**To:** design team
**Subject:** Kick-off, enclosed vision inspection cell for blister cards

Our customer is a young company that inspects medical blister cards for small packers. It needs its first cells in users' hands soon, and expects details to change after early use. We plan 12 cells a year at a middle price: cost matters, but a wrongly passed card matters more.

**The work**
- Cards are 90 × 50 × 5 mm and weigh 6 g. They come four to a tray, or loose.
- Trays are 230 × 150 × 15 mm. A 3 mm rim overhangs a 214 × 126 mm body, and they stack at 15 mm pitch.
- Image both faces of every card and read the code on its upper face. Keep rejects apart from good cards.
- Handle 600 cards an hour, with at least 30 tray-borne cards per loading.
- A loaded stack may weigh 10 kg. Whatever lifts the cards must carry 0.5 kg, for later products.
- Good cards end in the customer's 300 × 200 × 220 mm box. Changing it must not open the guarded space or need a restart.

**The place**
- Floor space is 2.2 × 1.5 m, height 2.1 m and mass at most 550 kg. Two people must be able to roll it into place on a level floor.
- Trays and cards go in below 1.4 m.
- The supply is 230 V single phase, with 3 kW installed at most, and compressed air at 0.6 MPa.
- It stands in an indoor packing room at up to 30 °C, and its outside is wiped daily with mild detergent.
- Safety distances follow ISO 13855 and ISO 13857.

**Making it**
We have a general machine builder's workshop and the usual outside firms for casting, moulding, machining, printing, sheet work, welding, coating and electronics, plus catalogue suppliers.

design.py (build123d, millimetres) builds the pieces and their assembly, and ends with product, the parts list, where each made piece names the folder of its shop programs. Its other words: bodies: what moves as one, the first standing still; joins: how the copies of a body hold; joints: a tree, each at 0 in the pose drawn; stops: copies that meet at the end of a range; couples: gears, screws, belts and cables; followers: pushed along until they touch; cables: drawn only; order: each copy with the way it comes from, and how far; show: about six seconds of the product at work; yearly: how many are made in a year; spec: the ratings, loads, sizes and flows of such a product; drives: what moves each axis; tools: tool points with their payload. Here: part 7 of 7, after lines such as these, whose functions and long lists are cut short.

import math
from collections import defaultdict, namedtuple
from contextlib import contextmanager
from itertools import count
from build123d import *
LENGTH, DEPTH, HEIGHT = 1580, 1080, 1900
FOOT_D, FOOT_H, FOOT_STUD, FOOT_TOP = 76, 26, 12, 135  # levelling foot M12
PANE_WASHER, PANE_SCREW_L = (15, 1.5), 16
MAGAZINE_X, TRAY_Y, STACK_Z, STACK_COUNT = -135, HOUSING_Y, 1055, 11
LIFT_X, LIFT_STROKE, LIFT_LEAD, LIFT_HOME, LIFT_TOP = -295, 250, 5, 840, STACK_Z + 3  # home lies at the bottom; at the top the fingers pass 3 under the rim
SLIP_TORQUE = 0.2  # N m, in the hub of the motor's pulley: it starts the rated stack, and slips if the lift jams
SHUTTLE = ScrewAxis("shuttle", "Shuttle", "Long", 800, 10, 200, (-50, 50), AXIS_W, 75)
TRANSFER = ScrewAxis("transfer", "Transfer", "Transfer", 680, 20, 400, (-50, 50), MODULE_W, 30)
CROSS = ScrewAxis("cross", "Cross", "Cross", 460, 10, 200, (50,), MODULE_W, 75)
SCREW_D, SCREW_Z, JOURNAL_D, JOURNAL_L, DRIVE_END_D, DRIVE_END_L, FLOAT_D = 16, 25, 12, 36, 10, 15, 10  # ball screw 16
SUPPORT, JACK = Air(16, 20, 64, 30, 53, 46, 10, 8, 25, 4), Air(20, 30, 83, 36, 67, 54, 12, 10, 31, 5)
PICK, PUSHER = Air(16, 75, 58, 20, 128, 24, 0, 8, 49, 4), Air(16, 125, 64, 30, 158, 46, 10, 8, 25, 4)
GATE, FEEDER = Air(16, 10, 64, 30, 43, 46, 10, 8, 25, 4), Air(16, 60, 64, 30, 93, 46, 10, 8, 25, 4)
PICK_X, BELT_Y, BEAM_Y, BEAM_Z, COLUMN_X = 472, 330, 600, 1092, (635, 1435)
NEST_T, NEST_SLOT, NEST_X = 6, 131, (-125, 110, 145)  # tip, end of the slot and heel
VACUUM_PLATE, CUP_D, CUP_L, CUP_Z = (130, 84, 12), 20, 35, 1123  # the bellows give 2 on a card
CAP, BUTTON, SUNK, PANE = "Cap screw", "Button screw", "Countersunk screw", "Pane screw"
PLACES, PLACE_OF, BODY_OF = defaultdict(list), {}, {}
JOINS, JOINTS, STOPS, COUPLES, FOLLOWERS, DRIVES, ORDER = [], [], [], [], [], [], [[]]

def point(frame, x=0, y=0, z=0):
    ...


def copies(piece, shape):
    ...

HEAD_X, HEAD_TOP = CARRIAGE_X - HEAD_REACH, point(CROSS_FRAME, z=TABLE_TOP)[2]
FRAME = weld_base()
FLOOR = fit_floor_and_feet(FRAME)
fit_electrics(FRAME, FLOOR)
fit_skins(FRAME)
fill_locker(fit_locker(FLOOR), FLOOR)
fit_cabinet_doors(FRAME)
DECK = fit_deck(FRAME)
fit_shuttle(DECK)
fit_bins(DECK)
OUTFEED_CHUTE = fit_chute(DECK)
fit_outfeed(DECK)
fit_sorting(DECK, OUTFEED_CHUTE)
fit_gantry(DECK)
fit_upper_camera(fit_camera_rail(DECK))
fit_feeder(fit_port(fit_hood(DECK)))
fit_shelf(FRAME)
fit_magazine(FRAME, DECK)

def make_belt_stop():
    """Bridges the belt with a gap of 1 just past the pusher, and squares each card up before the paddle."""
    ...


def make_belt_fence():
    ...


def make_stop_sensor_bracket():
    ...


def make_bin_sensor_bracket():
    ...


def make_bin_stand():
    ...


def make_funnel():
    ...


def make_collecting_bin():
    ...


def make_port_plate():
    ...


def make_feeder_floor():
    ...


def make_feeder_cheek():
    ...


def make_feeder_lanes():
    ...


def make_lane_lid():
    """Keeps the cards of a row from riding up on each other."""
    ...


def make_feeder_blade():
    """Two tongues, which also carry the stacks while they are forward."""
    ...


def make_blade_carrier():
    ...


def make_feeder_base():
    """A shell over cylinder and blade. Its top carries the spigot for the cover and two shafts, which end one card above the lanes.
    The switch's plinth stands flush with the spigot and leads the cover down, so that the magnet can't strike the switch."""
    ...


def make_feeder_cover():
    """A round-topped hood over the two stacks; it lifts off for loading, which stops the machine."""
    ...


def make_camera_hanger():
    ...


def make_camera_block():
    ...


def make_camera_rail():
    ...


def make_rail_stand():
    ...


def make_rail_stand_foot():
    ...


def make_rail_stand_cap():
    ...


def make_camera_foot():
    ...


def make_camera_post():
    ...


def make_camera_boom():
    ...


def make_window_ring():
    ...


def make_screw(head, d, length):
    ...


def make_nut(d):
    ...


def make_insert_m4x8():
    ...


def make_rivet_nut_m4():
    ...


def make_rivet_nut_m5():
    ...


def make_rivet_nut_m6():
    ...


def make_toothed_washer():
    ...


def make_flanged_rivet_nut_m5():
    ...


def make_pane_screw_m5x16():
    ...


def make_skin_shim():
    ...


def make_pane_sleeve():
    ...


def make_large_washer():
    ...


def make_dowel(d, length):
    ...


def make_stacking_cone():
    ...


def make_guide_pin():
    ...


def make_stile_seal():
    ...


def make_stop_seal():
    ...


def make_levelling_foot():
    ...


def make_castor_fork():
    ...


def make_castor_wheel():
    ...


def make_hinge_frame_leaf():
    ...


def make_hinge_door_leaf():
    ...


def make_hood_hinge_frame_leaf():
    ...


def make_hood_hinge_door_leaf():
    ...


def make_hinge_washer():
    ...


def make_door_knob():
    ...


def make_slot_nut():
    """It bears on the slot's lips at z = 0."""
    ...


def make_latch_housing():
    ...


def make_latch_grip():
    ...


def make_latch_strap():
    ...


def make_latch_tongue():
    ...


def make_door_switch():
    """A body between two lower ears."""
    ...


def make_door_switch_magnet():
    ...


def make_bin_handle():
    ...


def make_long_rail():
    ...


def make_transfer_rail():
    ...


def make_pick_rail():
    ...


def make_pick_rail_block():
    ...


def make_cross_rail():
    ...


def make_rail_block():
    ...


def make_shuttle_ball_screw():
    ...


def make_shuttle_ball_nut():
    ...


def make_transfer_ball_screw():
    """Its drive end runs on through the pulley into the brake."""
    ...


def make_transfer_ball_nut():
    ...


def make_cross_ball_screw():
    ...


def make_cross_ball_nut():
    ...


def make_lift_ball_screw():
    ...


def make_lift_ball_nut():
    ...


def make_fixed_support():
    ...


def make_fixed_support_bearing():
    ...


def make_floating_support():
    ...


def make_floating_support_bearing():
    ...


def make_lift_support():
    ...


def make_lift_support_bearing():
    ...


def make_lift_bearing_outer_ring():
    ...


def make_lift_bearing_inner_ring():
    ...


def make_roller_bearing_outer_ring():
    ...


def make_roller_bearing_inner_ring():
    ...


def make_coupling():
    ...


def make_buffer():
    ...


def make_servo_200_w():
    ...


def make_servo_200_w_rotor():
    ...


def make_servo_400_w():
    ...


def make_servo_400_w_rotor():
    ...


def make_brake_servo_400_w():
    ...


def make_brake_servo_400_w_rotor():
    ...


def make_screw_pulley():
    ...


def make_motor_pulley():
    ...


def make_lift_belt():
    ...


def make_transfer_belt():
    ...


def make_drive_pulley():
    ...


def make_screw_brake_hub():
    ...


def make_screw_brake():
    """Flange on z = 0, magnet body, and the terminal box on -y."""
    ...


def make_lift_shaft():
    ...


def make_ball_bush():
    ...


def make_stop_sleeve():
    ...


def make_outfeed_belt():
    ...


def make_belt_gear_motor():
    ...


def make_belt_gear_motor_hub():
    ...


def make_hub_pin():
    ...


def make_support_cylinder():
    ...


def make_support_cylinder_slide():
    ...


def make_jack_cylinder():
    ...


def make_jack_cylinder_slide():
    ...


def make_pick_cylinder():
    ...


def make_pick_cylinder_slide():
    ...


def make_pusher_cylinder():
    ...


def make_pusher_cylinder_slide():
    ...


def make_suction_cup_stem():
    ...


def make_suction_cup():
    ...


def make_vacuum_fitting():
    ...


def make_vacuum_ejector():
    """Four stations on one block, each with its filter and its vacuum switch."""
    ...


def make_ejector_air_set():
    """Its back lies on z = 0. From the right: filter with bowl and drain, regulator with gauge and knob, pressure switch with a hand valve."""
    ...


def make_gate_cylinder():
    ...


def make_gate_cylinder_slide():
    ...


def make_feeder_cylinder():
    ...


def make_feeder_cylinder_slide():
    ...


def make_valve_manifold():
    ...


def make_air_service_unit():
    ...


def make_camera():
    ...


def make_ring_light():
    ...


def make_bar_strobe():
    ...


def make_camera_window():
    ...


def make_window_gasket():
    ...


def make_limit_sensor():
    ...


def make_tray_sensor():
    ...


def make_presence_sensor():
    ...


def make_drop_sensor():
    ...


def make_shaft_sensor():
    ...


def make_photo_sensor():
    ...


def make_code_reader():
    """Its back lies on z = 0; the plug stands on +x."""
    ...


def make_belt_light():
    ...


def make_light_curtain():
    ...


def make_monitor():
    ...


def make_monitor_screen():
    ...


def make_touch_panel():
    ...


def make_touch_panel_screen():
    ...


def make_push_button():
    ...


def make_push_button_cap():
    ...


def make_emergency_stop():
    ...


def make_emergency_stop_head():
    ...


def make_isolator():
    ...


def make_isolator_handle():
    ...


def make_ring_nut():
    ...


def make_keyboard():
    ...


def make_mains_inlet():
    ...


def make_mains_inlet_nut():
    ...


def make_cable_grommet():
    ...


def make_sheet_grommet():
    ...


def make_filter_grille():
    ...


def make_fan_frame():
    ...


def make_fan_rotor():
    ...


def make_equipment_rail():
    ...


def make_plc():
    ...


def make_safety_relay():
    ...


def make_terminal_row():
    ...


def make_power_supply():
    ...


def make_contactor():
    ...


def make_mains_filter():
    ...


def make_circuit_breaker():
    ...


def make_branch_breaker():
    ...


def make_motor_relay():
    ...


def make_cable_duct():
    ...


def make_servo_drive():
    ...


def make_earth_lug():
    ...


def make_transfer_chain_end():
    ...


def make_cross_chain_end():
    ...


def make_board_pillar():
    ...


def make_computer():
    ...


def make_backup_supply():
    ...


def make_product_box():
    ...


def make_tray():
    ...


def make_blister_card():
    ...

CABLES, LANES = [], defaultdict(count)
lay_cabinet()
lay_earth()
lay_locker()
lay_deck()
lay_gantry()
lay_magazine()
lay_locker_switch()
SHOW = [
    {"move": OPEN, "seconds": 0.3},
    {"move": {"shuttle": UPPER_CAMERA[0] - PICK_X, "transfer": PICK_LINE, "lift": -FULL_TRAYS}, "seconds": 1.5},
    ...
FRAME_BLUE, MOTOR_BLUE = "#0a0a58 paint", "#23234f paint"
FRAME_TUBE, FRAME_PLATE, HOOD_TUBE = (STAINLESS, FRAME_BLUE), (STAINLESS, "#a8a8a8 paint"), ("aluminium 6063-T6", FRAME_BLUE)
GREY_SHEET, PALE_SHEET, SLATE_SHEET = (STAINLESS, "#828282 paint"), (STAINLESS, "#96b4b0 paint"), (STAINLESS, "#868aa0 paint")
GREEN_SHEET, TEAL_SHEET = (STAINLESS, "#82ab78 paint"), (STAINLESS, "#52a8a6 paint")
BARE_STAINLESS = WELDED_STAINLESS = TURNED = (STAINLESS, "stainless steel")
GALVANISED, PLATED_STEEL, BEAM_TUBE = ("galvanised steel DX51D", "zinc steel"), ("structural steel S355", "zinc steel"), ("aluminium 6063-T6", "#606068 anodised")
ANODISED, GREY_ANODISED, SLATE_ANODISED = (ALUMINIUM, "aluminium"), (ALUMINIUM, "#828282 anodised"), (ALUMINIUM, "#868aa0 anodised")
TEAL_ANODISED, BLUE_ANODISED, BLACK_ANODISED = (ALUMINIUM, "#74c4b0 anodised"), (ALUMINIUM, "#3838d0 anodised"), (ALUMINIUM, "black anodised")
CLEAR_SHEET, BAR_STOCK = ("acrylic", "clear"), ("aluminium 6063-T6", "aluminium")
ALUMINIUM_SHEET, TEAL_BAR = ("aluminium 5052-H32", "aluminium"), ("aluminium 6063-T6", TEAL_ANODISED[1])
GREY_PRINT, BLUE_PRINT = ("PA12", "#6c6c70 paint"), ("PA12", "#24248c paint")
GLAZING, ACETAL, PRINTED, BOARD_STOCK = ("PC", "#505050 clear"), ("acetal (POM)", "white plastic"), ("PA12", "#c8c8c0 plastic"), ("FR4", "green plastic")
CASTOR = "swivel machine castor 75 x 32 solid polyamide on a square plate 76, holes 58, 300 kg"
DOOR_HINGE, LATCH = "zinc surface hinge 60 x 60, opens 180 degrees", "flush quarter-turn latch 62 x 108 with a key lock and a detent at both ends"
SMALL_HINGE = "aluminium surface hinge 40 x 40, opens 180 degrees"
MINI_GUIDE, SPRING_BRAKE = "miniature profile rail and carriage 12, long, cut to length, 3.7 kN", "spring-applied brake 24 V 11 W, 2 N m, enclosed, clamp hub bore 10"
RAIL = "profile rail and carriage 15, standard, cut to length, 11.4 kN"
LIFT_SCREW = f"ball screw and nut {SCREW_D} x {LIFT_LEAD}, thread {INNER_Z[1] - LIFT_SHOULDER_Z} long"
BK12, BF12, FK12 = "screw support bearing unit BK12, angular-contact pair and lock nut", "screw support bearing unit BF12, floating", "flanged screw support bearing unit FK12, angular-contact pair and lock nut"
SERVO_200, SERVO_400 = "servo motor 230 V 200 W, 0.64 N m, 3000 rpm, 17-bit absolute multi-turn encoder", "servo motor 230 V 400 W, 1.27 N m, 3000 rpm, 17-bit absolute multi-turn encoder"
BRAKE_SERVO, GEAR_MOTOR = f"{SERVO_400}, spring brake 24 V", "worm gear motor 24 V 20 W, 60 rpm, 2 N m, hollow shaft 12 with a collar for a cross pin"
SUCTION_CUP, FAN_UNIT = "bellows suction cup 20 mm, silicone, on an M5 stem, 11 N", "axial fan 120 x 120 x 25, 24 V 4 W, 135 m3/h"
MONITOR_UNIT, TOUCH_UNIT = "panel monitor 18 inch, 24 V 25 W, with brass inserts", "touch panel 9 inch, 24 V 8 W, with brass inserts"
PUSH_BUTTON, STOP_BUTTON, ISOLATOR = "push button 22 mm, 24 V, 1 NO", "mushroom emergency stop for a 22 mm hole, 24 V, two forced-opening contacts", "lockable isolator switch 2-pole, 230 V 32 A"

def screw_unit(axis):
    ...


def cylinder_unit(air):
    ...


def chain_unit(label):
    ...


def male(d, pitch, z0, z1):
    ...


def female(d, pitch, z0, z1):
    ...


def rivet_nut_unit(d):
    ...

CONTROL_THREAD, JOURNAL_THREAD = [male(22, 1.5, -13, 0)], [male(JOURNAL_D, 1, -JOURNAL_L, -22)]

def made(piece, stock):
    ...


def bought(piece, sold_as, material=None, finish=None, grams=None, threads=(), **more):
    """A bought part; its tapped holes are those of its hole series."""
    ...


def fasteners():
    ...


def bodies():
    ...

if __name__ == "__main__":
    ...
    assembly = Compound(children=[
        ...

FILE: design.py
        *copies("Belt stop", make_belt_stop()),  # Belt stop
        *copies("Belt fence", make_belt_fence()),  # Belt fence
        *copies("Stop sensor bracket", make_stop_sensor_bracket()),  # Stop sensor bracket
        *copies("Bin sensor bracket", make_bin_sensor_bracket()),  # Bin sensor bracket
        *copies("Bin stand", make_bin_stand()),  # Bin stand
        *copies("Funnel", make_funnel()),  # Funnel
        *copies("Collecting bin", make_collecting_bin()),  # Collecting bin
        *copies("Port plate", make_port_plate()),  # Port plate
        *copies("Feeder floor", make_feeder_floor()),  # Feeder floor
        *copies("Feeder cheek", make_feeder_cheek()),  # Feeder cheek
        *copies("Feeder lanes", make_feeder_lanes()),  # Feeder lanes
        *copies("Lane lid", make_lane_lid()),  # Lane lid
        *copies("Feeder blade", make_feeder_blade()),  # Feeder blade
        *copies("Blade carrier", make_blade_carrier()),  # Blade carrier
        *copies("Feeder base", make_feeder_base()),  # Feeder base
        *copies("Feeder cover", make_feeder_cover()),  # Feeder cover
        *copies("Camera hanger", make_camera_hanger()),  # Camera hanger
        *copies("Camera block", make_camera_block()),  # Camera block
        *copies("Camera rail", make_camera_rail()),  # Camera rail
        *copies("Rail stand", make_rail_stand()),  # Rail stand
        *copies("Rail stand foot", make_rail_stand_foot()),  # Rail stand foot
        *copies("Rail stand cap", make_rail_stand_cap()),  # Rail stand cap
        *copies("Camera foot", make_camera_foot()),  # Camera foot
        *copies("Camera post", make_camera_post()),  # Camera post
        *copies("Camera boom", make_camera_boom()),  # Camera boom
        *copies("Window ring", make_window_ring()),  # Window ring
        *copies("Rivet nut M4", make_rivet_nut_m4()),  # Rivet nut M4
        *copies("Rivet nut M5", make_rivet_nut_m5()),  # Rivet nut M5
        *copies("Rivet nut M6", make_rivet_nut_m6()),  # Rivet nut M6
        *copies("Toothed washer", make_toothed_washer()),  # Toothed washer
        *copies("Flanged rivet nut M5", make_flanged_rivet_nut_m5()),  # Flanged rivet nut M5
        *copies("Pane screw M5x16", make_pane_screw_m5x16()),  # Pane screw M5x16
        *copies("Skin shim", make_skin_shim()),  # Skin shim
        *copies("Pane sleeve", make_pane_sleeve()),  # Pane sleeve
        *copies("Hinge washer", make_hinge_washer()),  # Hinge washer
        *copies("Slot nut", make_slot_nut()),  # Slot nut
        *copies("Large washer", make_large_washer()),  # Large washer
        *copies("Stacking cone", make_stacking_cone()),  # Stacking cone
        *copies("Guide pin", make_guide_pin()),  # Guide pin
        *copies("Stile seal", make_stile_seal()),  # Stile seal
        *copies("Stop seal", make_stop_seal()),  # Stop seal
        *copies("Levelling foot", make_levelling_foot()),  # Levelling foot
        *copies("Castor fork", make_castor_fork()),  # Castor fork
        *copies("Castor wheel", make_castor_wheel()),  # Castor wheel
        *copies("Hinge frame leaf", make_hinge_frame_leaf()),  # Hinge frame leaf
        *copies("Hinge door leaf", make_hinge_door_leaf()),  # Hinge door leaf
        *copies("Hood hinge frame leaf", make_hood_hinge_frame_leaf()),  # Hood hinge frame leaf
        *copies("Hood hinge door leaf", make_hood_hinge_door_leaf()),  # Hood hinge door leaf
        *copies("Door knob", make_door_knob()),  # Door knob
        *copies("Latch housing", make_latch_housing()),  # Latch housing
        *copies("Latch grip", make_latch_grip()),  # Latch grip
        *copies("Latch strap", make_latch_strap()),  # Latch strap
        *copies("Latch tongue", make_latch_tongue()),  # Latch tongue
        *copies("Door switch", make_door_switch()),  # Door switch
        *copies("Door switch magnet", make_door_switch_magnet()),  # Door switch magnet
        *copies("Bin handle", make_bin_handle()),  # Bin handle
        *copies("Long rail", make_long_rail()),  # Long rail
        *copies("Transfer rail", make_transfer_rail()),  # Transfer rail
        *copies("Cross rail", make_cross_rail()),  # Cross rail
        *copies("Rail block", make_rail_block()),  # Rail block
        *copies("Pick rail", make_pick_rail()),  # Pick rail
        *copies("Pick rail block", make_pick_rail_block()),  # Pick rail block
        *copies("Shuttle ball screw", make_shuttle_ball_screw()),  # Shuttle ball screw
        *copies("Shuttle ball nut", make_shuttle_ball_nut()),  # Shuttle ball nut
        *copies("Transfer ball screw", make_transfer_ball_screw()),  # Transfer ball screw
        *copies("Transfer ball nut", make_transfer_ball_nut()),  # Transfer ball nut
        *copies("Cross ball screw", make_cross_ball_screw()),  # Cross ball screw
        *copies("Cross ball nut", make_cross_ball_nut()),  # Cross ball nut
        *copies("Lift ball screw", make_lift_ball_screw()),  # Lift ball screw
        *copies("Lift ball nut", make_lift_ball_nut()),  # Lift ball nut
        *copies("Fixed support", make_fixed_support()),  # Fixed support
        *copies("Fixed support bearing", make_fixed_support_bearing()),  # Fixed support bearing
        *copies("Floating support", make_floating_support()),  # Floating support
        *copies("Floating support bearing", make_floating_support_bearing()),  # Floating support bearing
        *copies("Lift support", make_lift_support()),  # Lift support
        *copies("Lift support bearing", make_lift_support_bearing()),  # Lift support bearing
        *copies("Lift bearing outer ring", make_lift_bearing_outer_ring()),  # Lift bearing outer ring
        *copies("Lift bearing inner ring", make_lift_bearing_inner_ring()),  # Lift bearing inner ring
        *copies("Roller bearing outer ring", make_roller_bearing_outer_ring()),  # Roller bearing outer ring
        *copies("Roller bearing inner ring", make_roller_bearing_inner_ring()),  # Roller bearing inner ring
        *copies("Coupling", make_coupling()),  # Coupling
        *copies("Buffer", make_buffer()),  # Buffer
        *copies("Servo 200 W", make_servo_200_w()),  # Servo 200 W
        *copies("Servo 200 W rotor", make_servo_200_w_rotor()),  # Servo 200 W rotor
        *copies("Servo 400 W", make_servo_400_w()),  # Servo 400 W
        *copies("Servo 400 W rotor", make_servo_400_w_rotor()),  # Servo 400 W rotor
        *copies("Brake servo 400 W", make_brake_servo_400_w()),  # Brake servo 400 W
        *copies("Brake servo 400 W rotor", make_brake_servo_400_w_rotor()),  # Brake servo 400 W rotor
        *copies("Screw pulley", make_screw_pulley()),  # Screw pulley
        *copies("Motor pulley", make_motor_pulley()),  # Motor pulley
        *copies("Lift belt", make_lift_belt()),  # Lift belt
        *copies("Drive pulley", make_drive_pulley()),  # Drive pulley
        *copies("Transfer belt", make_transfer_belt()),  # Transfer belt
        *copies("Screw brake", make_screw_brake()),  # Screw brake
        *copies("Screw brake hub", make_screw_brake_hub()),  # Screw brake hub
        *copies("Lift shaft", make_lift_shaft()),  # Lift shaft
        *copies("Ball bush", make_ball_bush()),  # Ball bush
        *copies("Stop sleeve", make_stop_sleeve()),  # Stop sleeve
        *copies("Outfeed belt", make_outfeed_belt()),  # Outfeed belt
        *copies("Belt gear motor", make_belt_gear_motor()),  # Belt gear motor
        *copies("Belt gear motor hub", make_belt_gear_motor_hub()),  # Belt gear motor hub
        *copies("Hub pin", make_hub_pin()),  # Hub pin
        *copies("Support cylinder", make_support_cylinder()),  # Support cylinder
        *copies("Support cylinder slide", make_support_cylinder_slide()),  # Support cylinder slide
        *copies("Jack cylinder", make_jack_cylinder()),  # Jack cylinder
        *copies("Jack cylinder slide", make_jack_cylinder_slide()),  # Jack cylinder slide
        *copies("Pick cylinder", make_pick_cylinder()),  # Pick cylinder
        *copies("Pick cylinder slide", make_pick_cylinder_slide()),  # Pick cylinder slide
        *copies("Pusher cylinder", make_pusher_cylinder()),  # Pusher cylinder
        *copies("Pusher cylinder slide", make_pusher_cylinder_slide()),  # Pusher cylinder slide
        *copies("Suction cup stem", make_suction_cup_stem()),  # Suction cup stem
        *copies("Suction cup", make_suction_cup()),  # Suction cup
        *copies("Vacuum fitting", make_vacuum_fitting()),  # Vacuum fitting
        *copies("Vacuum ejector", make_vacuum_ejector()),  # Vacuum ejector
        *copies("Ejector air set", make_ejector_air_set()),  # Ejector air set
        *copies("Gate cylinder", make_gate_cylinder()),  # Gate cylinder
        *copies("Gate cylinder slide", make_gate_cylinder_slide()),  # Gate cylinder slide
        *copies("Feeder cylinder", make_feeder_cylinder()),  # Feeder cylinder
        *copies("Feeder cylinder slide", make_feeder_cylinder_slide()),  # Feeder cylinder slide
        *copies("Valve manifold", make_valve_manifold()),  # Valve manifold
        *copies("Air service unit", make_air_service_unit()),  # Air service unit
        *copies("Camera", make_camera()),  # Camera
        *copies("Ring light", make_ring_light()),  # Ring light
        *copies("Bar strobe", make_bar_strobe()),  # Bar strobe
        *copies("Camera window", make_camera_window()),  # Camera window
        *copies("Window gasket", make_window_gasket()),  # Window gasket
        *copies("Limit sensor", make_limit_sensor()),  # Limit sensor
        *copies("Tray sensor", make_tray_sensor()),  # Tray sensor
        *copies("Presence sensor", make_presence_sensor()),  # Presence sensor
        *copies("Drop sensor", make_drop_sensor()),  # Drop sensor
        *copies("Shaft sensor", make_shaft_sensor()),  # Shaft sensor
        *copies("Photo sensor", make_photo_sensor()),  # Photo sensor
        *copies("Code reader", make_code_reader()),  # Code reader
        *copies("Belt light", make_belt_light()),  # Belt light
        *copies("Light curtain", make_light_curtain()),  # Light curtain
        *copies("Monitor", make_monitor()),  # Monitor
        *copies("Monitor screen", make_monitor_screen()),  # Monitor screen
        *copies("Touch panel", make_touch_panel()),  # Touch panel
        *copies("Touch panel screen", make_touch_panel_screen()),  # Touch panel screen
        *copies("Push button", make_push_button()),  # Push button
        *copies("Push button cap", make_push_button_cap()),  # Push button cap
        *copies("Emergency stop", make_emergency_stop()),  # Emergency stop
        *copies("Emergency stop head", make_emergency_stop_head()),  # Emergency stop head
        *copies("Isolator", make_isolator()),  # Isolator
        *copies("Isolator handle", make_isolator_handle()),  # Isolator handle
        *copies("Ring nut", make_ring_nut()),  # Ring nut
        *copies("Keyboard", make_keyboard()),  # Keyboard
        *copies("Mains inlet", make_mains_inlet()),  # Mains inlet
        *copies("Mains inlet nut", make_mains_inlet_nut()),  # Mains inlet nut
        *copies("Cable grommet", make_cable_grommet()),  # Cable grommet
        *copies("Sheet grommet", make_sheet_grommet()),  # Sheet grommet
        *copies("Filter grille", make_filter_grille()),  # Filter grille
        *copies("Fan frame", make_fan_frame()),  # Fan frame
        *copies("Fan rotor", make_fan_rotor()),  # Fan rotor
        *copies("Equipment rail", make_equipment_rail()),  # Equipment rail
        *copies("PLC", make_plc()),  # PLC
        *copies("Safety relay", make_safety_relay()),  # Safety relay
        *copies("Terminal row", make_terminal_row()),  # Terminal row
        *copies("Power supply", make_power_supply()),  # Power supply
        *copies("Contactor", make_contactor()),  # Contactor
        *copies("Mains filter", make_mains_filter()),  # Mains filter
        *copies("Circuit breaker", make_circuit_breaker()),  # Circuit breaker
        *copies("Branch breaker", make_branch_breaker()),  # Branch breaker
        *copies("Motor relay", make_motor_relay()),  # Motor relay
        *copies("Cable duct", make_cable_duct()),  # Cable duct
        *copies("Servo drive", make_servo_drive()),  # Servo drive
        *copies("Earth lug", make_earth_lug()),  # Earth lug
        *copies("Transfer chain end", make_transfer_chain_end()),  # Transfer chain end
        *copies("Cross chain end", make_cross_chain_end()),  # Cross chain end
        *copies("Board pillar", make_board_pillar()),  # Board pillar
        *copies("Computer", make_computer()),  # Computer
        *copies("Backup supply", make_backup_supply()),  # Backup supply
        *copies("Product box", make_product_box()),  # Product box
        *copies("Tray", make_tray()),  # Tray
        *copies("Cover tray", make_tray()),  # Cover tray
        *copies("Blister card", make_blister_card()),  # Blister card
        *copies("Button screw M3x6", make_screw(BUTTON, 3, 6)),  # Button screw M3x6
        *copies("Button screw M3x8", make_screw(BUTTON, 3, 8)),  # Button screw M3x8
        *copies("Button screw M3x16", make_screw(BUTTON, 3, 16)),  # Button screw M3x16
        *copies("Button screw M4x6", make_screw(BUTTON, 4, 6)),  # Button screw M4x6
        *copies("Button screw M4x8", make_screw(BUTTON, 4, 8)),  # Button screw M4x8
        *copies("Button screw M4x10", make_screw(BUTTON, 4, 10)),  # Button screw M4x10
        *copies("Button screw M4x12", make_screw(BUTTON, 4, 12)),  # Button screw M4x12
        *copies("Button screw M4x16", make_screw(BUTTON, 4, 16)),  # Button screw M4x16
        *copies("Button screw M4x20", make_screw(BUTTON, 4, 20)),  # Button screw M4x20
        *copies("Button screw M4x45", make_screw(BUTTON, 4, 45)),  # Button screw M4x45
        *copies("Button screw M5x10", make_screw(BUTTON, 5, 10)),  # Button screw M5x10
        *copies("Button screw M5x12", make_screw(BUTTON, 5, 12)),  # Button screw M5x12
        *copies("Button screw M5x16", make_screw(BUTTON, 5, 16)),  # Button screw M5x16
        *copies("Button screw M5x20", make_screw(BUTTON, 5, 20)),  # Button screw M5x20
        *copies("Button screw M6x10", make_screw(BUTTON, 6, 10)),  # Button screw M6x10
        *copies("Button screw M6x16", make_screw(BUTTON, 6, 16)),  # Button screw M6x16
        *copies("Button screw M6x20", make_screw(BUTTON, 6, 20)),  # Button screw M6x20
        *copies("Button screw M8x12", make_screw(BUTTON, 8, 12)),  # Button screw M8x12
        *copies("Cap screw M3x8", make_screw(CAP, 3, 8)),  # Cap screw M3x8
        *copies("Cap screw M3x10", make_screw(CAP, 3, 10)),  # Cap screw M3x10
        *copies("Cap screw M3x12", make_screw(CAP, 3, 12)),  # Cap screw M3x12
        *copies("Cap screw M3x25", make_screw(CAP, 3, 25)),  # Cap screw M3x25
        *copies("Cap screw M3x30", make_screw(CAP, 3, 30)),  # Cap screw M3x30
        *copies("Cap screw M3x40", make_screw(CAP, 3, 40)),  # Cap screw M3x40
        *copies("Cap screw M4x10", make_screw(CAP, 4, 10)),  # Cap screw M4x10
        *copies("Cap screw M4x12", make_screw(CAP, 4, 12)),  # Cap screw M4x12
        *copies("Cap screw M4x14", make_screw(CAP, 4, 14)),  # Cap screw M4x14
        *copies("Cap screw M4x16", make_screw(CAP, 4, 16)),  # Cap screw M4x16
        *copies("Cap screw M4x20", make_screw(CAP, 4, 20)),  # Cap screw M4x20
        *copies("Cap screw M4x25", make_screw(CAP, 4, 25)),  # Cap screw M4x25
        *copies("Cap screw M4x30", make_screw(CAP, 4, 30)),  # Cap screw M4x30
        *copies("Cap screw M4x35", make_screw(CAP, 4, 35)),  # Cap screw M4x35
        *copies("Cap screw M4x40", make_screw(CAP, 4, 40)),  # Cap screw M4x40
        *copies("Cap screw M4x60", make_screw(CAP, 4, 60)),  # Cap screw M4x60
        *copies("Cap screw M5x12", make_screw(CAP, 5, 12)),  # Cap screw M5x12
        *copies("Cap screw M5x16", make_screw(CAP, 5, 16)),  # Cap screw M5x16
        *copies("Cap screw M5x20", make_screw(CAP, 5, 20)),  # Cap screw M5x20
        *copies("Cap screw M5x25", make_screw(CAP, 5, 25)),  # Cap screw M5x25
        *copies("Cap screw M5x30", make_screw(CAP, 5, 30)),  # Cap screw M5x30
        *copies("Cap screw M5x40", make_screw(CAP, 5, 40)),  # Cap screw M5x40
        *copies("Cap screw M5x45", make_screw(CAP, 5, 45)),  # Cap screw M5x45
        *copies("Cap screw M5x55", make_screw(CAP, 5, 55)),  # Cap screw M5x55
        *copies("Cap screw M6x12", make_screw(CAP, 6, 12)),  # Cap screw M6x12
        *copies("Cap screw M6x16", make_screw(CAP, 6, 16)),  # Cap screw M6x16
        *copies("Cap screw M6x20", make_screw(CAP, 6, 20)),  # Cap screw M6x20
        *copies("Cap screw M6x25", make_screw(CAP, 6, 25)),  # Cap screw M6x25
        *copies("Cap screw M6x90", make_screw(CAP, 6, 90)),  # Cap screw M6x90
        *copies("Cap screw M8x20", make_screw(CAP, 8, 20)),  # Cap screw M8x20
        *copies("Cap screw M8x25", make_screw(CAP, 8, 25)),  # Cap screw M8x25
        *copies("Cap screw M8x35", make_screw(CAP, 8, 35)),  # Cap screw M8x35
        *copies("Countersunk screw M3x10", make_screw(SUNK, 3, 10)),  # Countersunk screw M3x10
        *copies("Countersunk screw M4x16", make_screw(SUNK, 4, 16)),  # Countersunk screw M4x16
        *copies("Countersunk screw M4x20", make_screw(SUNK, 4, 20)),  # Countersunk screw M4x20
        *copies("Countersunk screw M5x16", make_screw(SUNK, 5, 16)),  # Countersunk screw M5x16
        *copies("Dowel 5x16", make_dowel(5, 16)),  # Dowel 5x16
        *copies("Dowel 6x16", make_dowel(6, 16)),  # Dowel 6x16
        *copies("Insert M4x8", make_insert_m4x8()),  # Insert M4x8
        *copies("Nut M3", make_nut(3)),  # Nut M3
        *copies("Nut M4", make_nut(4)),  # Nut M4
        *copies("Nut M5", make_nut(5)),  # Nut M5
        *copies("Nut M12", make_nut(12)),  # Nut M12
    ])

product = {
    "name": "Vision inspection cell for blister cards",
    "yearly": 12,
    "pieces": {
        **made("Base front left post", FRAME_TUBE),
        **made("Base front right post", FRAME_TUBE),
        **made("Base rear right post", FRAME_TUBE),
        **made("Base rear left post", FRAME_TUBE),
        **made("Base long rail", FRAME_TUBE),
        **made("Base end rail", FRAME_TUBE),
        **made("Base cross rail", FRAME_TUBE),
        **made("Base spine rail", FRAME_TUBE),
        **made("Base end post", FRAME_TUBE),
        **made("Base rear post", FRAME_TUBE),
        **made("Base magazine rail", FRAME_TUBE),
        **made("Base divider", FRAME_TUBE),
        **made("Door stile", FRAME_TUBE),
        **made("Door stop", FRAME_TUBE),
        **made("Shelf brace", FRAME_TUBE),
        **made("Brace pad", FRAME_TUBE),
        **made("Corner plate", FRAME_PLATE),
        **made("Cabinet floor", BARE_STAINLESS),

        **made("Left front skin", GREY_SHEET),
        **made("Left rear skin", GREY_SHEET),
        **made("Rear skin", GREY_SHEET),
        **made("Right skin", GREY_SHEET),
        **made("Locker left side", BARE_STAINLESS),
        **made("Locker right side", BARE_STAINLESS),
        **made("Locker back", BARE_STAINLESS),
        **made("Locker hatch", BARE_STAINLESS),
        **made("Door surround", PALE_SHEET),
        **made("Narrow door", GREEN_SHEET),
        **made("Locker door", TEAL_SHEET),
        **made("Cabinet door", TEAL_SHEET),
        **made("Magnet spacer", ANODISED),
        **made("Backplate", GALVANISED),
        **made("Strobe board", BOARD_STOCK),
        **made("Deck", ANODISED),
        **made("Hood front left post", HOOD_TUBE),
        **made("Hood front right post", HOOD_TUBE),
        **made("Hood rear right post", HOOD_TUBE),
        **made("Hood rear left post", HOOD_TUBE),
        **made("Hood front sill", HOOD_TUBE),
        **made("Hood rear sill", HOOD_TUBE),
        **made("Hood right sill", HOOD_TUBE),
        **made("Hood front head rail", HOOD_TUBE),
        **made("Hood rear head rail", HOOD_TUBE),
        **made("Hood right head rail", HOOD_TUBE),
        **made("Hood left head rail", HOOD_TUBE),
        **made("Hood mullion", HOOD_TUBE),
        **made("Hood end mullion", HOOD_TUBE),
        **made("Hood rear mullion", HOOD_TUBE),
        **made("Hood hatch post", HOOD_TUBE),
        **made("Hood transom", HOOD_TUBE),
        **made("Roof bar", HOOD_TUBE),
        **made("Hood left mullion", HOOD_TUBE),
        **made("Console bar", HOOD_TUBE),
        **made("Glazing bar", HOOD_TUBE),
        **made("Glazing strip", HOOD_TUBE),
        **made("Front pane", GLAZING),
        **made("Rear pane", GLAZING),
        **made("Left pane", GLAZING),
        **made("Left roof pane", GLAZING),
        **made("Right roof pane", GLAZING),
        **made("Rear door", GLAZING),
        **made("Rear hatch", GLAZING),
        **made("End door front", GLAZING),
        **made("End door rear", GLAZING),
        **made("Lower console panel", GREY_SHEET),
        **made("Upper console panel", GREY_SHEET),
        **made("Keyboard shelf", GREY_ANODISED),
        **made("Keyboard shelf block", ANODISED),
        **made("Magazine wall plate", ANODISED),
        **made("Magazine side plate", ANODISED),
        **made("Magazine bottom plate", ANODISED),
        **made("Magazine top plate", SLATE_ANODISED),
        **made("Throat collar", ANODISED),
        **made("Magazine cover", SLATE_SHEET),
        **made("Window frame", SLATE_SHEET),
        **made("Magazine window", GLAZING),
        **made("Outer stack post", WELDED_STAINLESS),
        **made("Inner stack post", WELDED_STAINLESS),
        **made("Stack post foot", WELDED_STAINLESS),
        **made("Support finger", BARE_STAINLESS),
        **made("Lift platform", ANODISED),
        **made("Lift bridge", ANODISED),
        **made("Lift motor plate", ANODISED),
        **made("Lift belt case", ANODISED),
        **made("Lift belt cover", BARE_STAINLESS),
        **made("Tray shelf", GREY_SHEET),
        **made("Shuttle base", ANODISED),
        **made("Transfer base", ANODISED),
        **made("Cross base", ANODISED),
        **made("Idle end plate", ANODISED),
        **made("Motor plate", ANODISED),
        **made("Module end plate", ANODISED),
        **made("Cross end plate", ANODISED),
        **made("Transfer end plate", ANODISED),
        **made("Transfer top cover", BAR_STOCK),
        **made("Cross top cover", BAR_STOCK),
        **made("Transfer side cover", ALUMINIUM_SHEET),
        **made("Transfer sensor cover", ALUMINIUM_SHEET),
        **made("Cross side cover", ALUMINIUM_SHEET),
        **made("Cross sensor cover", ALUMINIUM_SHEET),
        **made("Slider plate", ANODISED),
        **made("Saddle bar", BAR_STOCK),
        **made("Transfer table", ANODISED),
        **made("Module sensor flag", BARE_STAINLESS),
        **made("Drive case", ANODISED),
        **made("Drive motor plate", ANODISED),
        **made("Brake plate", ANODISED),
        **made("Air set plate", BLACK_ANODISED),
        **made("Nut housing", ANODISED),
        **made("Block riser", ANODISED),
        **made("Carriage plate", ANODISED),
        **made("Cross carriage", ANODISED),
        **made("Sensor flag", BARE_STAINLESS),
        **made("Transfer cable trough", BARE_STAINLESS),
        **made("Cross cable trough", BARE_STAINLESS),
        **made("Transfer beam", BEAM_TUBE),
        **made("Beam clamp plate", PLATED_STEEL),
        **made("Beam column", ANODISED),
        **made("Column foot", ANODISED),
        **made("Pick bracket", ANODISED),
        **made("Pick gusset", ANODISED),
        **made("Pick spacer", ANODISED),
        **made("Pick ram", ANODISED),
        **made("Vacuum plate", ANODISED),
        **made("Stand foot", ANODISED),
        **made("Jack stand", ANODISED),
        **made("Jack pad", BARE_STAINLESS),
        **made("Fork riser", ANODISED),
        **made("Shuttle fork", ANODISED),
        **made("Tray nest", ANODISED),
        **made("Locator stand", ANODISED),
        **made("Locating plate", ANODISED),
        **made("Track leg", ANODISED),
        **made("Track base", ANODISED),
        **made("Track post", BAR_STOCK),
        **made("Track saddle", ANODISED),
        **made("Track knee", BLUE_ANODISED),
        **made("Gate stand", ANODISED),
        **made("Gate yoke", ANODISED),
        **made("Gate arm", BAR_STOCK),
        **made("Gate blade", TEAL_ANODISED),
        **made("Light bracket", TEAL_ANODISED),
        **made("Light roof", TEAL_ANODISED),
        **made("Track side", TEAL_ANODISED),
        **made("Belt bed", ANODISED),
        **made("Bearing block", ANODISED),
        **made("Idler roller", TURNED),
        **made("Drive roller", TURNED),
        **made("Sensor upright", BLUE_ANODISED),
        **made("Sensor plate", ANODISED),
        **made("Head clamp", ANODISED),
        **made("Pusher stand", ANODISED),
        **made("Pusher table", ANODISED),
        **made("Pusher paddle", ACETAL),
        **made("Outfeed chute", WELDED_STAINLESS),
        **made("Chute tab", WELDED_STAINLESS),
        **made("Chute guard", CLEAR_SHEET),
        **made("Belt stop", ANODISED),
        **made("Belt fence", TEAL_BAR),
        **made("Stop sensor bracket", BARE_STAINLESS),
        **made("Bin sensor bracket", BARE_STAINLESS),
        **made("Bin stand", BARE_STAINLESS),
        **made("Funnel", PRINTED),
        **made("Collecting bin", BARE_STAINLESS),
        **made("Port plate", ANODISED),
        **made("Feeder floor", ANODISED),
        **made("Feeder cheek", ANODISED),
        **made("Feeder lanes", ANODISED),
        **made("Lane lid", ALUMINIUM_SHEET),
        **made("Feeder blade", ANODISED),
        **made("Blade carrier", ANODISED),
        **made("Feeder base", BLUE_PRINT),
        **made("Feeder cover", GREY_PRINT),
        **made("Camera hanger", BLACK_ANODISED),
        **made("Camera block", BLACK_ANODISED),
        **made("Camera rail", BAR_STOCK),
        **made("Rail stand", ANODISED),
        **made("Rail stand foot", ANODISED),
        **made("Rail stand cap", ANODISED),
        **made("Camera foot", BLACK_ANODISED),
        **made("Camera post", BLACK_ANODISED),
        **made("Camera boom", BLACK_ANODISED),
        **made("Window ring", BARE_STAINLESS),
        **bought("Rivet nut M4", *rivet_nut_unit(4)),
        **bought("Rivet nut M5", *rivet_nut_unit(5)),
        **bought("Rivet nut M6", *rivet_nut_unit(6)),
        **bought("Toothed washer", "toothed lock washer for M5", "stainless steel", "stainless steel", 0.3),
        **bought("Flanged rivet nut M5", "flat-head blind rivet nut M5, head 10 x 1, knurled, for walls of 1.5 to 3.5", "stainless steel", "stainless steel", 2, threads=[female(5, 0.8, -4, -10)]),
        **bought("Pane screw M5x16", "button screw M5 x 16 with a nylon patch and a captive 15 mm washer faced with EPDM", "stainless steel", "stainless steel", 4.5, threads=[male(5, 0.8, PANE_WASHER[1] - PANE_SCREW_L, 0)]),
        **bought("Skin shim", "pack of slotted shims 14 x 18 for M5, leaves of 0.5, made up to the gap", "stainless steel", "stainless steel", 3),
        **bought("Pane sleeve", "steel spacer sleeve 7 x 4.3 x 5", "stainless steel", "stainless steel", 0.9),
        **bought("Hinge washer", "large washer ISO 7093, 4.3 x 12 x 1", "stainless steel", "stainless steel", 0.8),
        **bought("Slot nut", "slot nut M6 for slot 8", "steel", "zinc steel", 10),
        **bought("Large washer", "hardened thick washer DIN 6340, 6.4 x 17 x 3", "steel", "blackened steel", 4.6),
        **bought("Stacking cone", "conical locating pin 10 mm with M4 stud", "stainless steel", "stainless steel", 1.6, threads=[male(4, 0.7, -8, 0)]),
        **bought("Guide pin", "hardened guide pin 6 x 26, slotted end, M4 stud", "steel", "ground steel", 6, threads=[male(4, 0.7, 0, NEST_T)]),
        **bought("Stile seal", "self-adhesive foam strip 30 x 3, cut to length", "foam", "black rubber", 7),
        **bought("Stop seal", "self-adhesive foam strip 12 x 3, cut to length", "foam", "black rubber", 1),
        **bought("Levelling foot", "levelling foot M12 x 110, base 76, 500 kg", "stainless steel", "#e4e4e4 paint", 320, threads=[male(FOOT_STUD, 1.75, FOOT_H + 9, FOOT_TOP)]),
        **bought("Castor fork", CASTOR, "zinc steel", FRAME_BLUE, 350),
        **bought("Castor wheel", CASTOR, "PA6", "black plastic", 160),
        **bought("Hinge frame leaf", DOOR_HINGE, "zinc", FRAME_BLUE, 60),
        **bought("Hinge door leaf", DOOR_HINGE, "zinc", FRAME_BLUE, 55),
        **bought("Hood hinge frame leaf", SMALL_HINGE, "aluminium", "aluminium", 14),
        **bought("Hood hinge door leaf", SMALL_HINGE, "aluminium", "aluminium", 12),
        **bought("Door knob", "clear mushroom knob 20 with a brass insert M4", "PC", "clear", 5),
        **bought("Latch housing", LATCH, "zinc", "#6a6aa8 paint", 170),
        **bought("Latch grip", LATCH, "zinc", "#101030 paint", 45),
        **bought("Latch strap", "clamp strap of the flush latch", "zinc steel", "zinc steel", 60),
        **bought("Latch tongue", "ramped tongue of the flush latch, 64 long", "zinc steel", "zinc steel", 30),
        **bought("Door switch", "coded door safety switch 24 V, 2 NC, for wiring in series, with holding magnet 30 N", "PBT", "#b4b4b4 plastic", 110),
        **bought("Door switch magnet", "magnet actuator of the door safety switch, with brass inserts", "PBT", "#b4b4b4 plastic", 30),
        **bought("Bin handle", "bow handle 6 mm, holes 55, 20 high, tapped M3", "stainless steel", "stainless steel", 18),
        **bought("Long rail", RAIL, "bearing steel", "ground steel", 1390),
        **bought("Transfer rail", RAIL, "bearing steel", "ground steel", 1220),
        **bought("Cross rail", RAIL, "bearing steel", "ground steel", 900),
        **bought("Rail block", RAIL, "bearing steel", "ground steel", 180),
        **bought("Pick rail", MINI_GUIDE, "bearing steel", "ground steel", 94),
        **bought("Pick rail block", MINI_GUIDE, "bearing steel", "ground steel", 54),
        **bought("Shuttle ball screw", *screw_unit(SHUTTLE), "bright steel", 1370, threads=JOURNAL_THREAD),
        **bought("Shuttle ball nut", *screw_unit(SHUTTLE), "grey steel", 240),
        **bought("Transfer ball screw", *screw_unit(TRANSFER), "bright steel", 1290, threads=JOURNAL_THREAD),
        **bought("Transfer ball nut", *screw_unit(TRANSFER), "grey steel", 240),
        **bought("Cross ball screw", *screw_unit(CROSS), "bright steel", 850, threads=JOURNAL_THREAD),
        **bought("Cross ball nut", *screw_unit(CROSS), "grey steel", 240),
        **bought("Lift ball screw", LIFT_SCREW, "bearing steel", "bright steel", 520, threads=JOURNAL_THREAD),
        **bought("Lift ball nut", LIFT_SCREW, "bearing steel", "grey steel", 190),
        **bought("Fixed support", BK12, "steel", "blackened steel", 330),
        **bought("Fixed support bearing", BK12, "bearing steel", "bright steel", 70, threads=[female(JOURNAL_D, 1, 1 - JOURNAL_L, -23)]),
        **bought("Floating support", BF12, "steel", "blackened steel", 290),
        **bought("Floating support bearing", BF12, "bearing steel", "bright steel", 8),
        **bought("Lift support", FK12, "steel", "blackened steel", 190),
        **bought("Lift support bearing", FK12, "bearing steel", "bright steel", 70, threads=[female(JOURNAL_D, 1, 1 - JOURNAL_L, -23)]),
        **bought("Lift bearing outer ring", "BEARING 6000"),
        **bought("Lift bearing inner ring", "BEARING 6000"),
        **bought("Roller bearing outer ring", "BEARING 6001"),
        **bought("Roller bearing inner ring", "BEARING 6001"),
        **bought("Coupling", "disc coupling 30 x 35 with clamp hubs, bores 10 and 14, 5 N m", "aluminium", "aluminium", 55),
        **bought("Buffer", "urethane buffer 16 x 20 with M4 stud", "rubber", "black rubber", 8, threads=[male(4, 0.7, -8, 0)]),
        **bought("Servo 200 W", SERVO_200, "aluminium", MOTOR_BLUE, 700),
        **bought("Servo 200 W rotor", SERVO_200, "steel", "bright steel", 250),
        **bought("Servo 400 W", SERVO_400, "aluminium", MOTOR_BLUE, 950),
        **bought("Servo 400 W rotor", SERVO_400, "steel", "bright steel", 380),
        **bought("Brake servo 400 W", BRAKE_SERVO, "aluminium", MOTOR_BLUE, 1350),
        **bought("Brake servo 400 W rotor", BRAKE_SERVO, "steel", "bright steel", 450),
        **bought("Screw pulley", "timing pulley HTD 5M, 20 teeth, 9 mm belt, clamp hub, bore 10", "aluminium", "aluminium", 32),
        **bought("Motor pulley", f"timing pulley HTD 5M, 20 teeth, 9 mm belt, on a clamp hub with friction torque limiter set to {SLIP_TORQUE} N m, bore 14", "aluminium", "aluminium", 48),
        **bought("Lift belt", "timing belt HTD 5M, 9 wide, endless, 425 long, 85 teeth", "rubber", "black rubber", 13, flexible=True),
        **bought("Drive pulley", "timing pulley HTD 5M, 20 teeth, 9 mm belt, clamp hub, bore 14", "aluminium", "aluminium", 29),
        **bought("Transfer belt", "timing belt HTD 5M, 9 wide, endless, 250 long, 50 teeth", "rubber", "black rubber", 8, flexible=True),
        **bought("Screw brake", SPRING_BRAKE, "steel", MOTOR_BLUE, 720),
        **bought("Screw brake hub", SPRING_BRAKE, "steel", "bright steel", 90),
        **bought("Lift shaft", "hardened and ground shaft 16 h6 x 370, ends tapped M6", "bearing steel", "ground steel", 580),
        **bought("Ball bush", "linear ball bush 16 x 28 x 70, flanged, two ball circuits, 1230 N", "bearing steel", "ground steel", 190),
        **bought("Stop sleeve", "urethane stop sleeve 15.6 x 28 x 15", "rubber", "black rubber", 10),
        **bought("Outfeed belt", "endless PU conveyor belt 116 x 2, 1420 long", "TPU", "#74c4b0 rubber", 390, flexible=True),
        **bought("Belt gear motor", GEAR_MOTOR, "aluminium", "#b07868 paint", 520),
        **bought("Belt gear motor hub", GEAR_MOTOR, "steel", "bright steel", 110),
        **bought("Hub pin", "slotted spring pin 4 x 26", "spring steel", "blackened steel", 1.6),
        **bought("Support cylinder", cylinder_unit(SUPPORT), "aluminium", "aluminium", 240),
        **bought("Support cylinder slide", cylinder_unit(SUPPORT), "steel", "bright steel", 130),
        **bought("Jack cylinder", cylinder_unit(JACK), "aluminium", "aluminium", 460),
        **bought("Jack cylinder slide", cylinder_unit(JACK), "steel", "bright steel", 250),
        **bought("Pick cylinder", cylinder_unit(PICK), "aluminium", "aluminium", 290),
        **bought("Pick cylinder slide", cylinder_unit(PICK), "steel", "bright steel", 120),
        **bought("Pusher cylinder", cylinder_unit(PUSHER), "aluminium", "aluminium", 680),
        **bought("Pusher cylinder slide", cylinder_unit(PUSHER), "steel", "bright steel", 340),
        **bought("Suction cup stem", SUCTION_CUP, "brass", "nickel", 8, threads=[male(5, 0.8, 0, 5)]),
        **bought("Suction cup", SUCTION_CUP, "silicone", "translucent white", 1.2),
        **bought("Vacuum fitting", "push-in fitting M5 for 4 mm tube", "brass", "nickel", 3, threads=[male(5, 0.8, -4, 0)]),
        **bought("Vacuum ejector", "block of four vacuum ejectors, 7 l/min each, each with its own latching valve, blow-off and vacuum switch 24 V", "PBT", "#b4b4bc plastic", 160),
        **bought("Ejector air set", "air set G1/8: mist filter, regulator with gauge, pressure switch and hand valve", "aluminium", "#303034 paint", 520),
        **bought("Gate cylinder", cylinder_unit(GATE), "aluminium", "aluminium", 190),
        **bought("Gate cylinder slide", cylinder_unit(GATE), "steel", "bright steel", 110),
        **bought("Feeder cylinder", cylinder_unit(FEEDER), "aluminium", "aluminium", 380),
        **bought("Feeder cylinder slide", cylinder_unit(FEEDER), "steel", "bright steel", 220),
        **bought("Valve manifold", "valve manifold, seven 5/2 double-solenoid valves 24 V 1 W, 8 mm inlet, 4 mm push-in outlets, exhaust filters", "aluminium", "#c8c8c8 plastic", 700),
        **bought("Air service unit", "lockable shut-off valve, filter-regulator with gauge and drain, branch with pressure switch, and monitored two-channel soft-start dump valve 24 V, G1/4", "aluminium", "#c8c8c8 plastic", 850),
        **bought("Camera", "GigE camera 5 megapixel, power over Ethernet 3 W, isolated 24 V trigger input and exposure output, with C-mount lens", "aluminium", "black paint", 170),
        **bought("Ring light", "LED ring light 130 mm, 24 V 20 W, white", "aluminium", "black paint", 380),
        **bought("Bar strobe", "LED bar light 150 mm, 24 V 10 W, white, 45 degree housing", "aluminium", "black paint", 260),
        **bought("Camera window", "coated glass window 70 x 3", "glass", "clear", 29),
        **bought("Window gasket", "flat silicone gasket 60 x 70 x 2", "silicone", "black rubber", 2.4),
        **bought("Limit sensor", "inductive proximity sensor 24 V, 4 mm range", "PBT", "#e07818 plastic", 10),
        **bought("Tray sensor", "flat photo sensor 24 V with background suppression, 200 mm range, 1 mm spot", "PBT", "#303030 plastic", 10),
        **bought("Presence sensor", "flat photo sensor 24 V with background suppression, 2 to 50 mm range", "PBT", "#303030 plastic", 10),
        **bought("Drop sensor", "light-band sensor 24 V with background suppression, band 90 wide, 150 mm range, 0.5 ms", "PBT", "#303030 plastic", 18),
        **bought("Shaft sensor", "safety distance sensor 24 V with two safe outputs, taught to the tray's wall", "PBT", "yellow plastic", 30),
        **bought("Photo sensor", "diffuse photo sensor 24 V, 300 mm range, angled beam", "PBT", "#303030 plastic", 25),
        **bought("Code reader", "code reader 1.2 megapixel with angled lens, power over Ethernet 4 W", "aluminium", "#9a9a70 paint", 150),
        **bought("Belt light", "LED bar light 200 mm, 24 V 8 W, white", "aluminium", "#284840 paint", 160),
        **bought("Light curtain", "safety light curtain type 4, finger resolution 14 mm, beams from the narrow side, response 10 ms, 24 V, two switching outputs: one stick of the pair", "aluminium", "#303034 paint", 90),
        **bought("Monitor", MONITOR_UNIT, "ABS", "#585858 plastic", 3600),
        **bought("Monitor screen", MONITOR_UNIT, "glass", "#3fa0a4 plastic", 360),
        **bought("Touch panel", TOUCH_UNIT, "ABS", "black plastic", 750),
        **bought("Touch panel screen", TOUCH_UNIT, "glass", "#58aca8 plastic", 100),
        **bought("Push button", PUSH_BUTTON, "PA6", "black plastic", 35, threads=CONTROL_THREAD),
        **bought("Push button cap", PUSH_BUTTON, "PC", "#305838 plastic", 3),
        **bought("Emergency stop", STOP_BUTTON, "PA6", "black plastic", 42, threads=CONTROL_THREAD),
        **bought("Emergency stop head", STOP_BUTTON, "PA6", "#8c1418 plastic", 14),
        **bought("Isolator", ISOLATOR, "PA6", "yellow plastic", 120, threads=CONTROL_THREAD),
        **bought("Isolator handle", ISOLATOR, "PA6", "red plastic", 25),
        **bought("Ring nut", "ring nut M22 x 1.5", "PA6", "grey plastic", 4, threads=[female(22, 1.5, 0, 6)]),
        **bought("Keyboard", "compact wireless keyboard with touch pad", "ABS", "#808080 plastic", 450),
        **bought("Mains inlet", "mains inlet socket 230 V 32 A, two pins and earth, keyed, M25 neck", "PA6", "grey plastic", 60, threads=[male(25, 1.5, -10, 0)]),
        **bought("Mains inlet nut", "panel nut M25 x 1.5", "PA6", "grey plastic", 4, threads=[female(25, 1.5, 0, 6)]),
        **bought("Cable grommet", "push-in cable grommet for a 70 mm hole", "rubber", "black rubber", 20),
        **bought("Sheet grommet", "rubber grommet for a 20 mm hole, 20 x 15, 1.5 mm panel", "rubber", "black rubber", 1.9, flexible=True),
        **bought("Filter grille", "filter grille for a 120 mm fan, with mat", "ABS", "#c8c8c8 plastic", 70),
        **bought("Fan frame", FAN_UNIT, "PBT", "black plastic", 100),
        **bought("Fan rotor", FAN_UNIT, "PBT", "dark grey plastic", 70),
        **bought("Equipment rail", "top-hat rail 35 x 7.5", "zinc steel", "zinc steel", 280),
        **bought("PLC", "PLC 24 V 15 W, 48 inputs, 48 outputs, four pulse axes, Ethernet, with rail clip", "ABS V0", "#50545c plastic", 650),
        **bought("Safety relay", "configurable dual-channel safety relay 24 V 4 W, 24 inputs, four safe outputs with settable delay, response 15 ms, monitored manual reset, automatic reset for chosen inputs and contactor feedback, with rail clip", "PA6 V0", "yellow plastic", 260),
        **bought("Terminal row", "row of terminal blocks 4 mm2, 32 A, with earth terminals and six 24 V fuse terminals 2 to 4 A, with rail clip", "PA6 V0", "grey plastic", 300),
        **bought("Power supply", "enclosed power supply 230 V to 24 V, 10 A, 240 W, with rail clip", "aluminium", "aluminium", 1000),
        **bought("Contactor", "contactor 3-pole 18 A, coil 24 V, mirror contact, with rail clip", "PA6 V0", "#d8d8d8 plastic", 480),
        **bought("Mains filter", "mains filter 250 V 25 A, with rail clip", "aluminium", "aluminium", 420),
        **bought("Circuit breaker", "circuit breaker 2-pole C25, 230 V, with rail clip", "PA6 V0", "white plastic", 240),
        **bought("Branch breaker", "circuit breaker 2-pole C10, 230 V, with rail clip", "PA6 V0", "white plastic", 240),
        **bought("Motor relay", "solid-state relay 24 V 6 A with freewheel diode, with rail clip", "PA6 V0", "grey plastic", 70),
        **bought("Cable duct", "open wiring duct 60 x 60", "PVC", "grey plastic", 380),
        **bought("Servo drive", "servo drive 230 V, 400 W, 2.8 A rated, 8.4 A peak, with safe stop 1 and safe torque off, travel inhibit inputs, encoder battery and brake output", "ABS V0", "#30343c plastic", 900),
        **bought("Earth lug", "ring terminal M5 for 4 mm2 earth wire", "copper", "tin", 2),
        **bought("Transfer chain end", chain_unit("Transfer"), "PA6", "black plastic", 10),
        **bought("Cross chain end", chain_unit("Cross"), "PA6", "black plastic", 9),
        **bought("Board pillar", "hexagon standoff M3 x 10, male and female", "brass", "nickel", 2, threads=[male(3, 0.5, -8, 0)]),
        **bought("Computer", "industrial computer 230 V 500 W with graphics card and powered camera network card", "steel", "black paint", 11000),
        **bought("Backup supply", "uninterruptible supply 230 V 1 kVA with remote shut-off input", "steel", "black paint", 9000),
        **bought("Product box", "stacking box 300 x 200 x 220", "PP", "red plastic", 750),
        **bought("Tray", "product tray 230 x 150 for four blister cards", "PS", "black plastic", 70, prop=True),
        **bought("Cover tray", "product tray 230 x 150, kept empty as the cover of the magazine", "PS", "black plastic", 70),
        **bought("Blister card", "blister card 90 x 50", "PVC", "aluminium", 6, prop=True),
        **fasteners(),
    },
    "bodies": bodies(),
    "joins": JOINS,
    "joints": JOINTS,
    "stops": STOPS,
    "couples": COUPLES,
    "followers": FOLLOWERS,
    "drives": DRIVES,
    "tools": [{"on": "Vacuum plate-1", "at": [HEAD_X, BELT_Y, CUP_Z], "payload_kg": 0.5}, {"on": "Lift platform-1", "at": [MAGAZINE_X, TRAY_Y, LIFT_TOP], "payload_kg": 10}],
    "cables": CABLES,
    "order": ORDER[0],
    "show": SHOW,
    "spec": {
        "size": [2000, 1306, HEIGHT],  # over the shelf, the air service unit, the hinges and the feeder
        "grams": 455000,
        "volts": 230,
        "watts": 3000,  # installed; the loads add up to 2,000
        "flows": [{"of": "air", "bar": 0.8, "in": point(PLACE_OF["Suction cup-1"], z=3 - CUP_L), "out": point(PLACE_OF["Vacuum fitting-1"], z=15), "bore": 2}],
    },
}
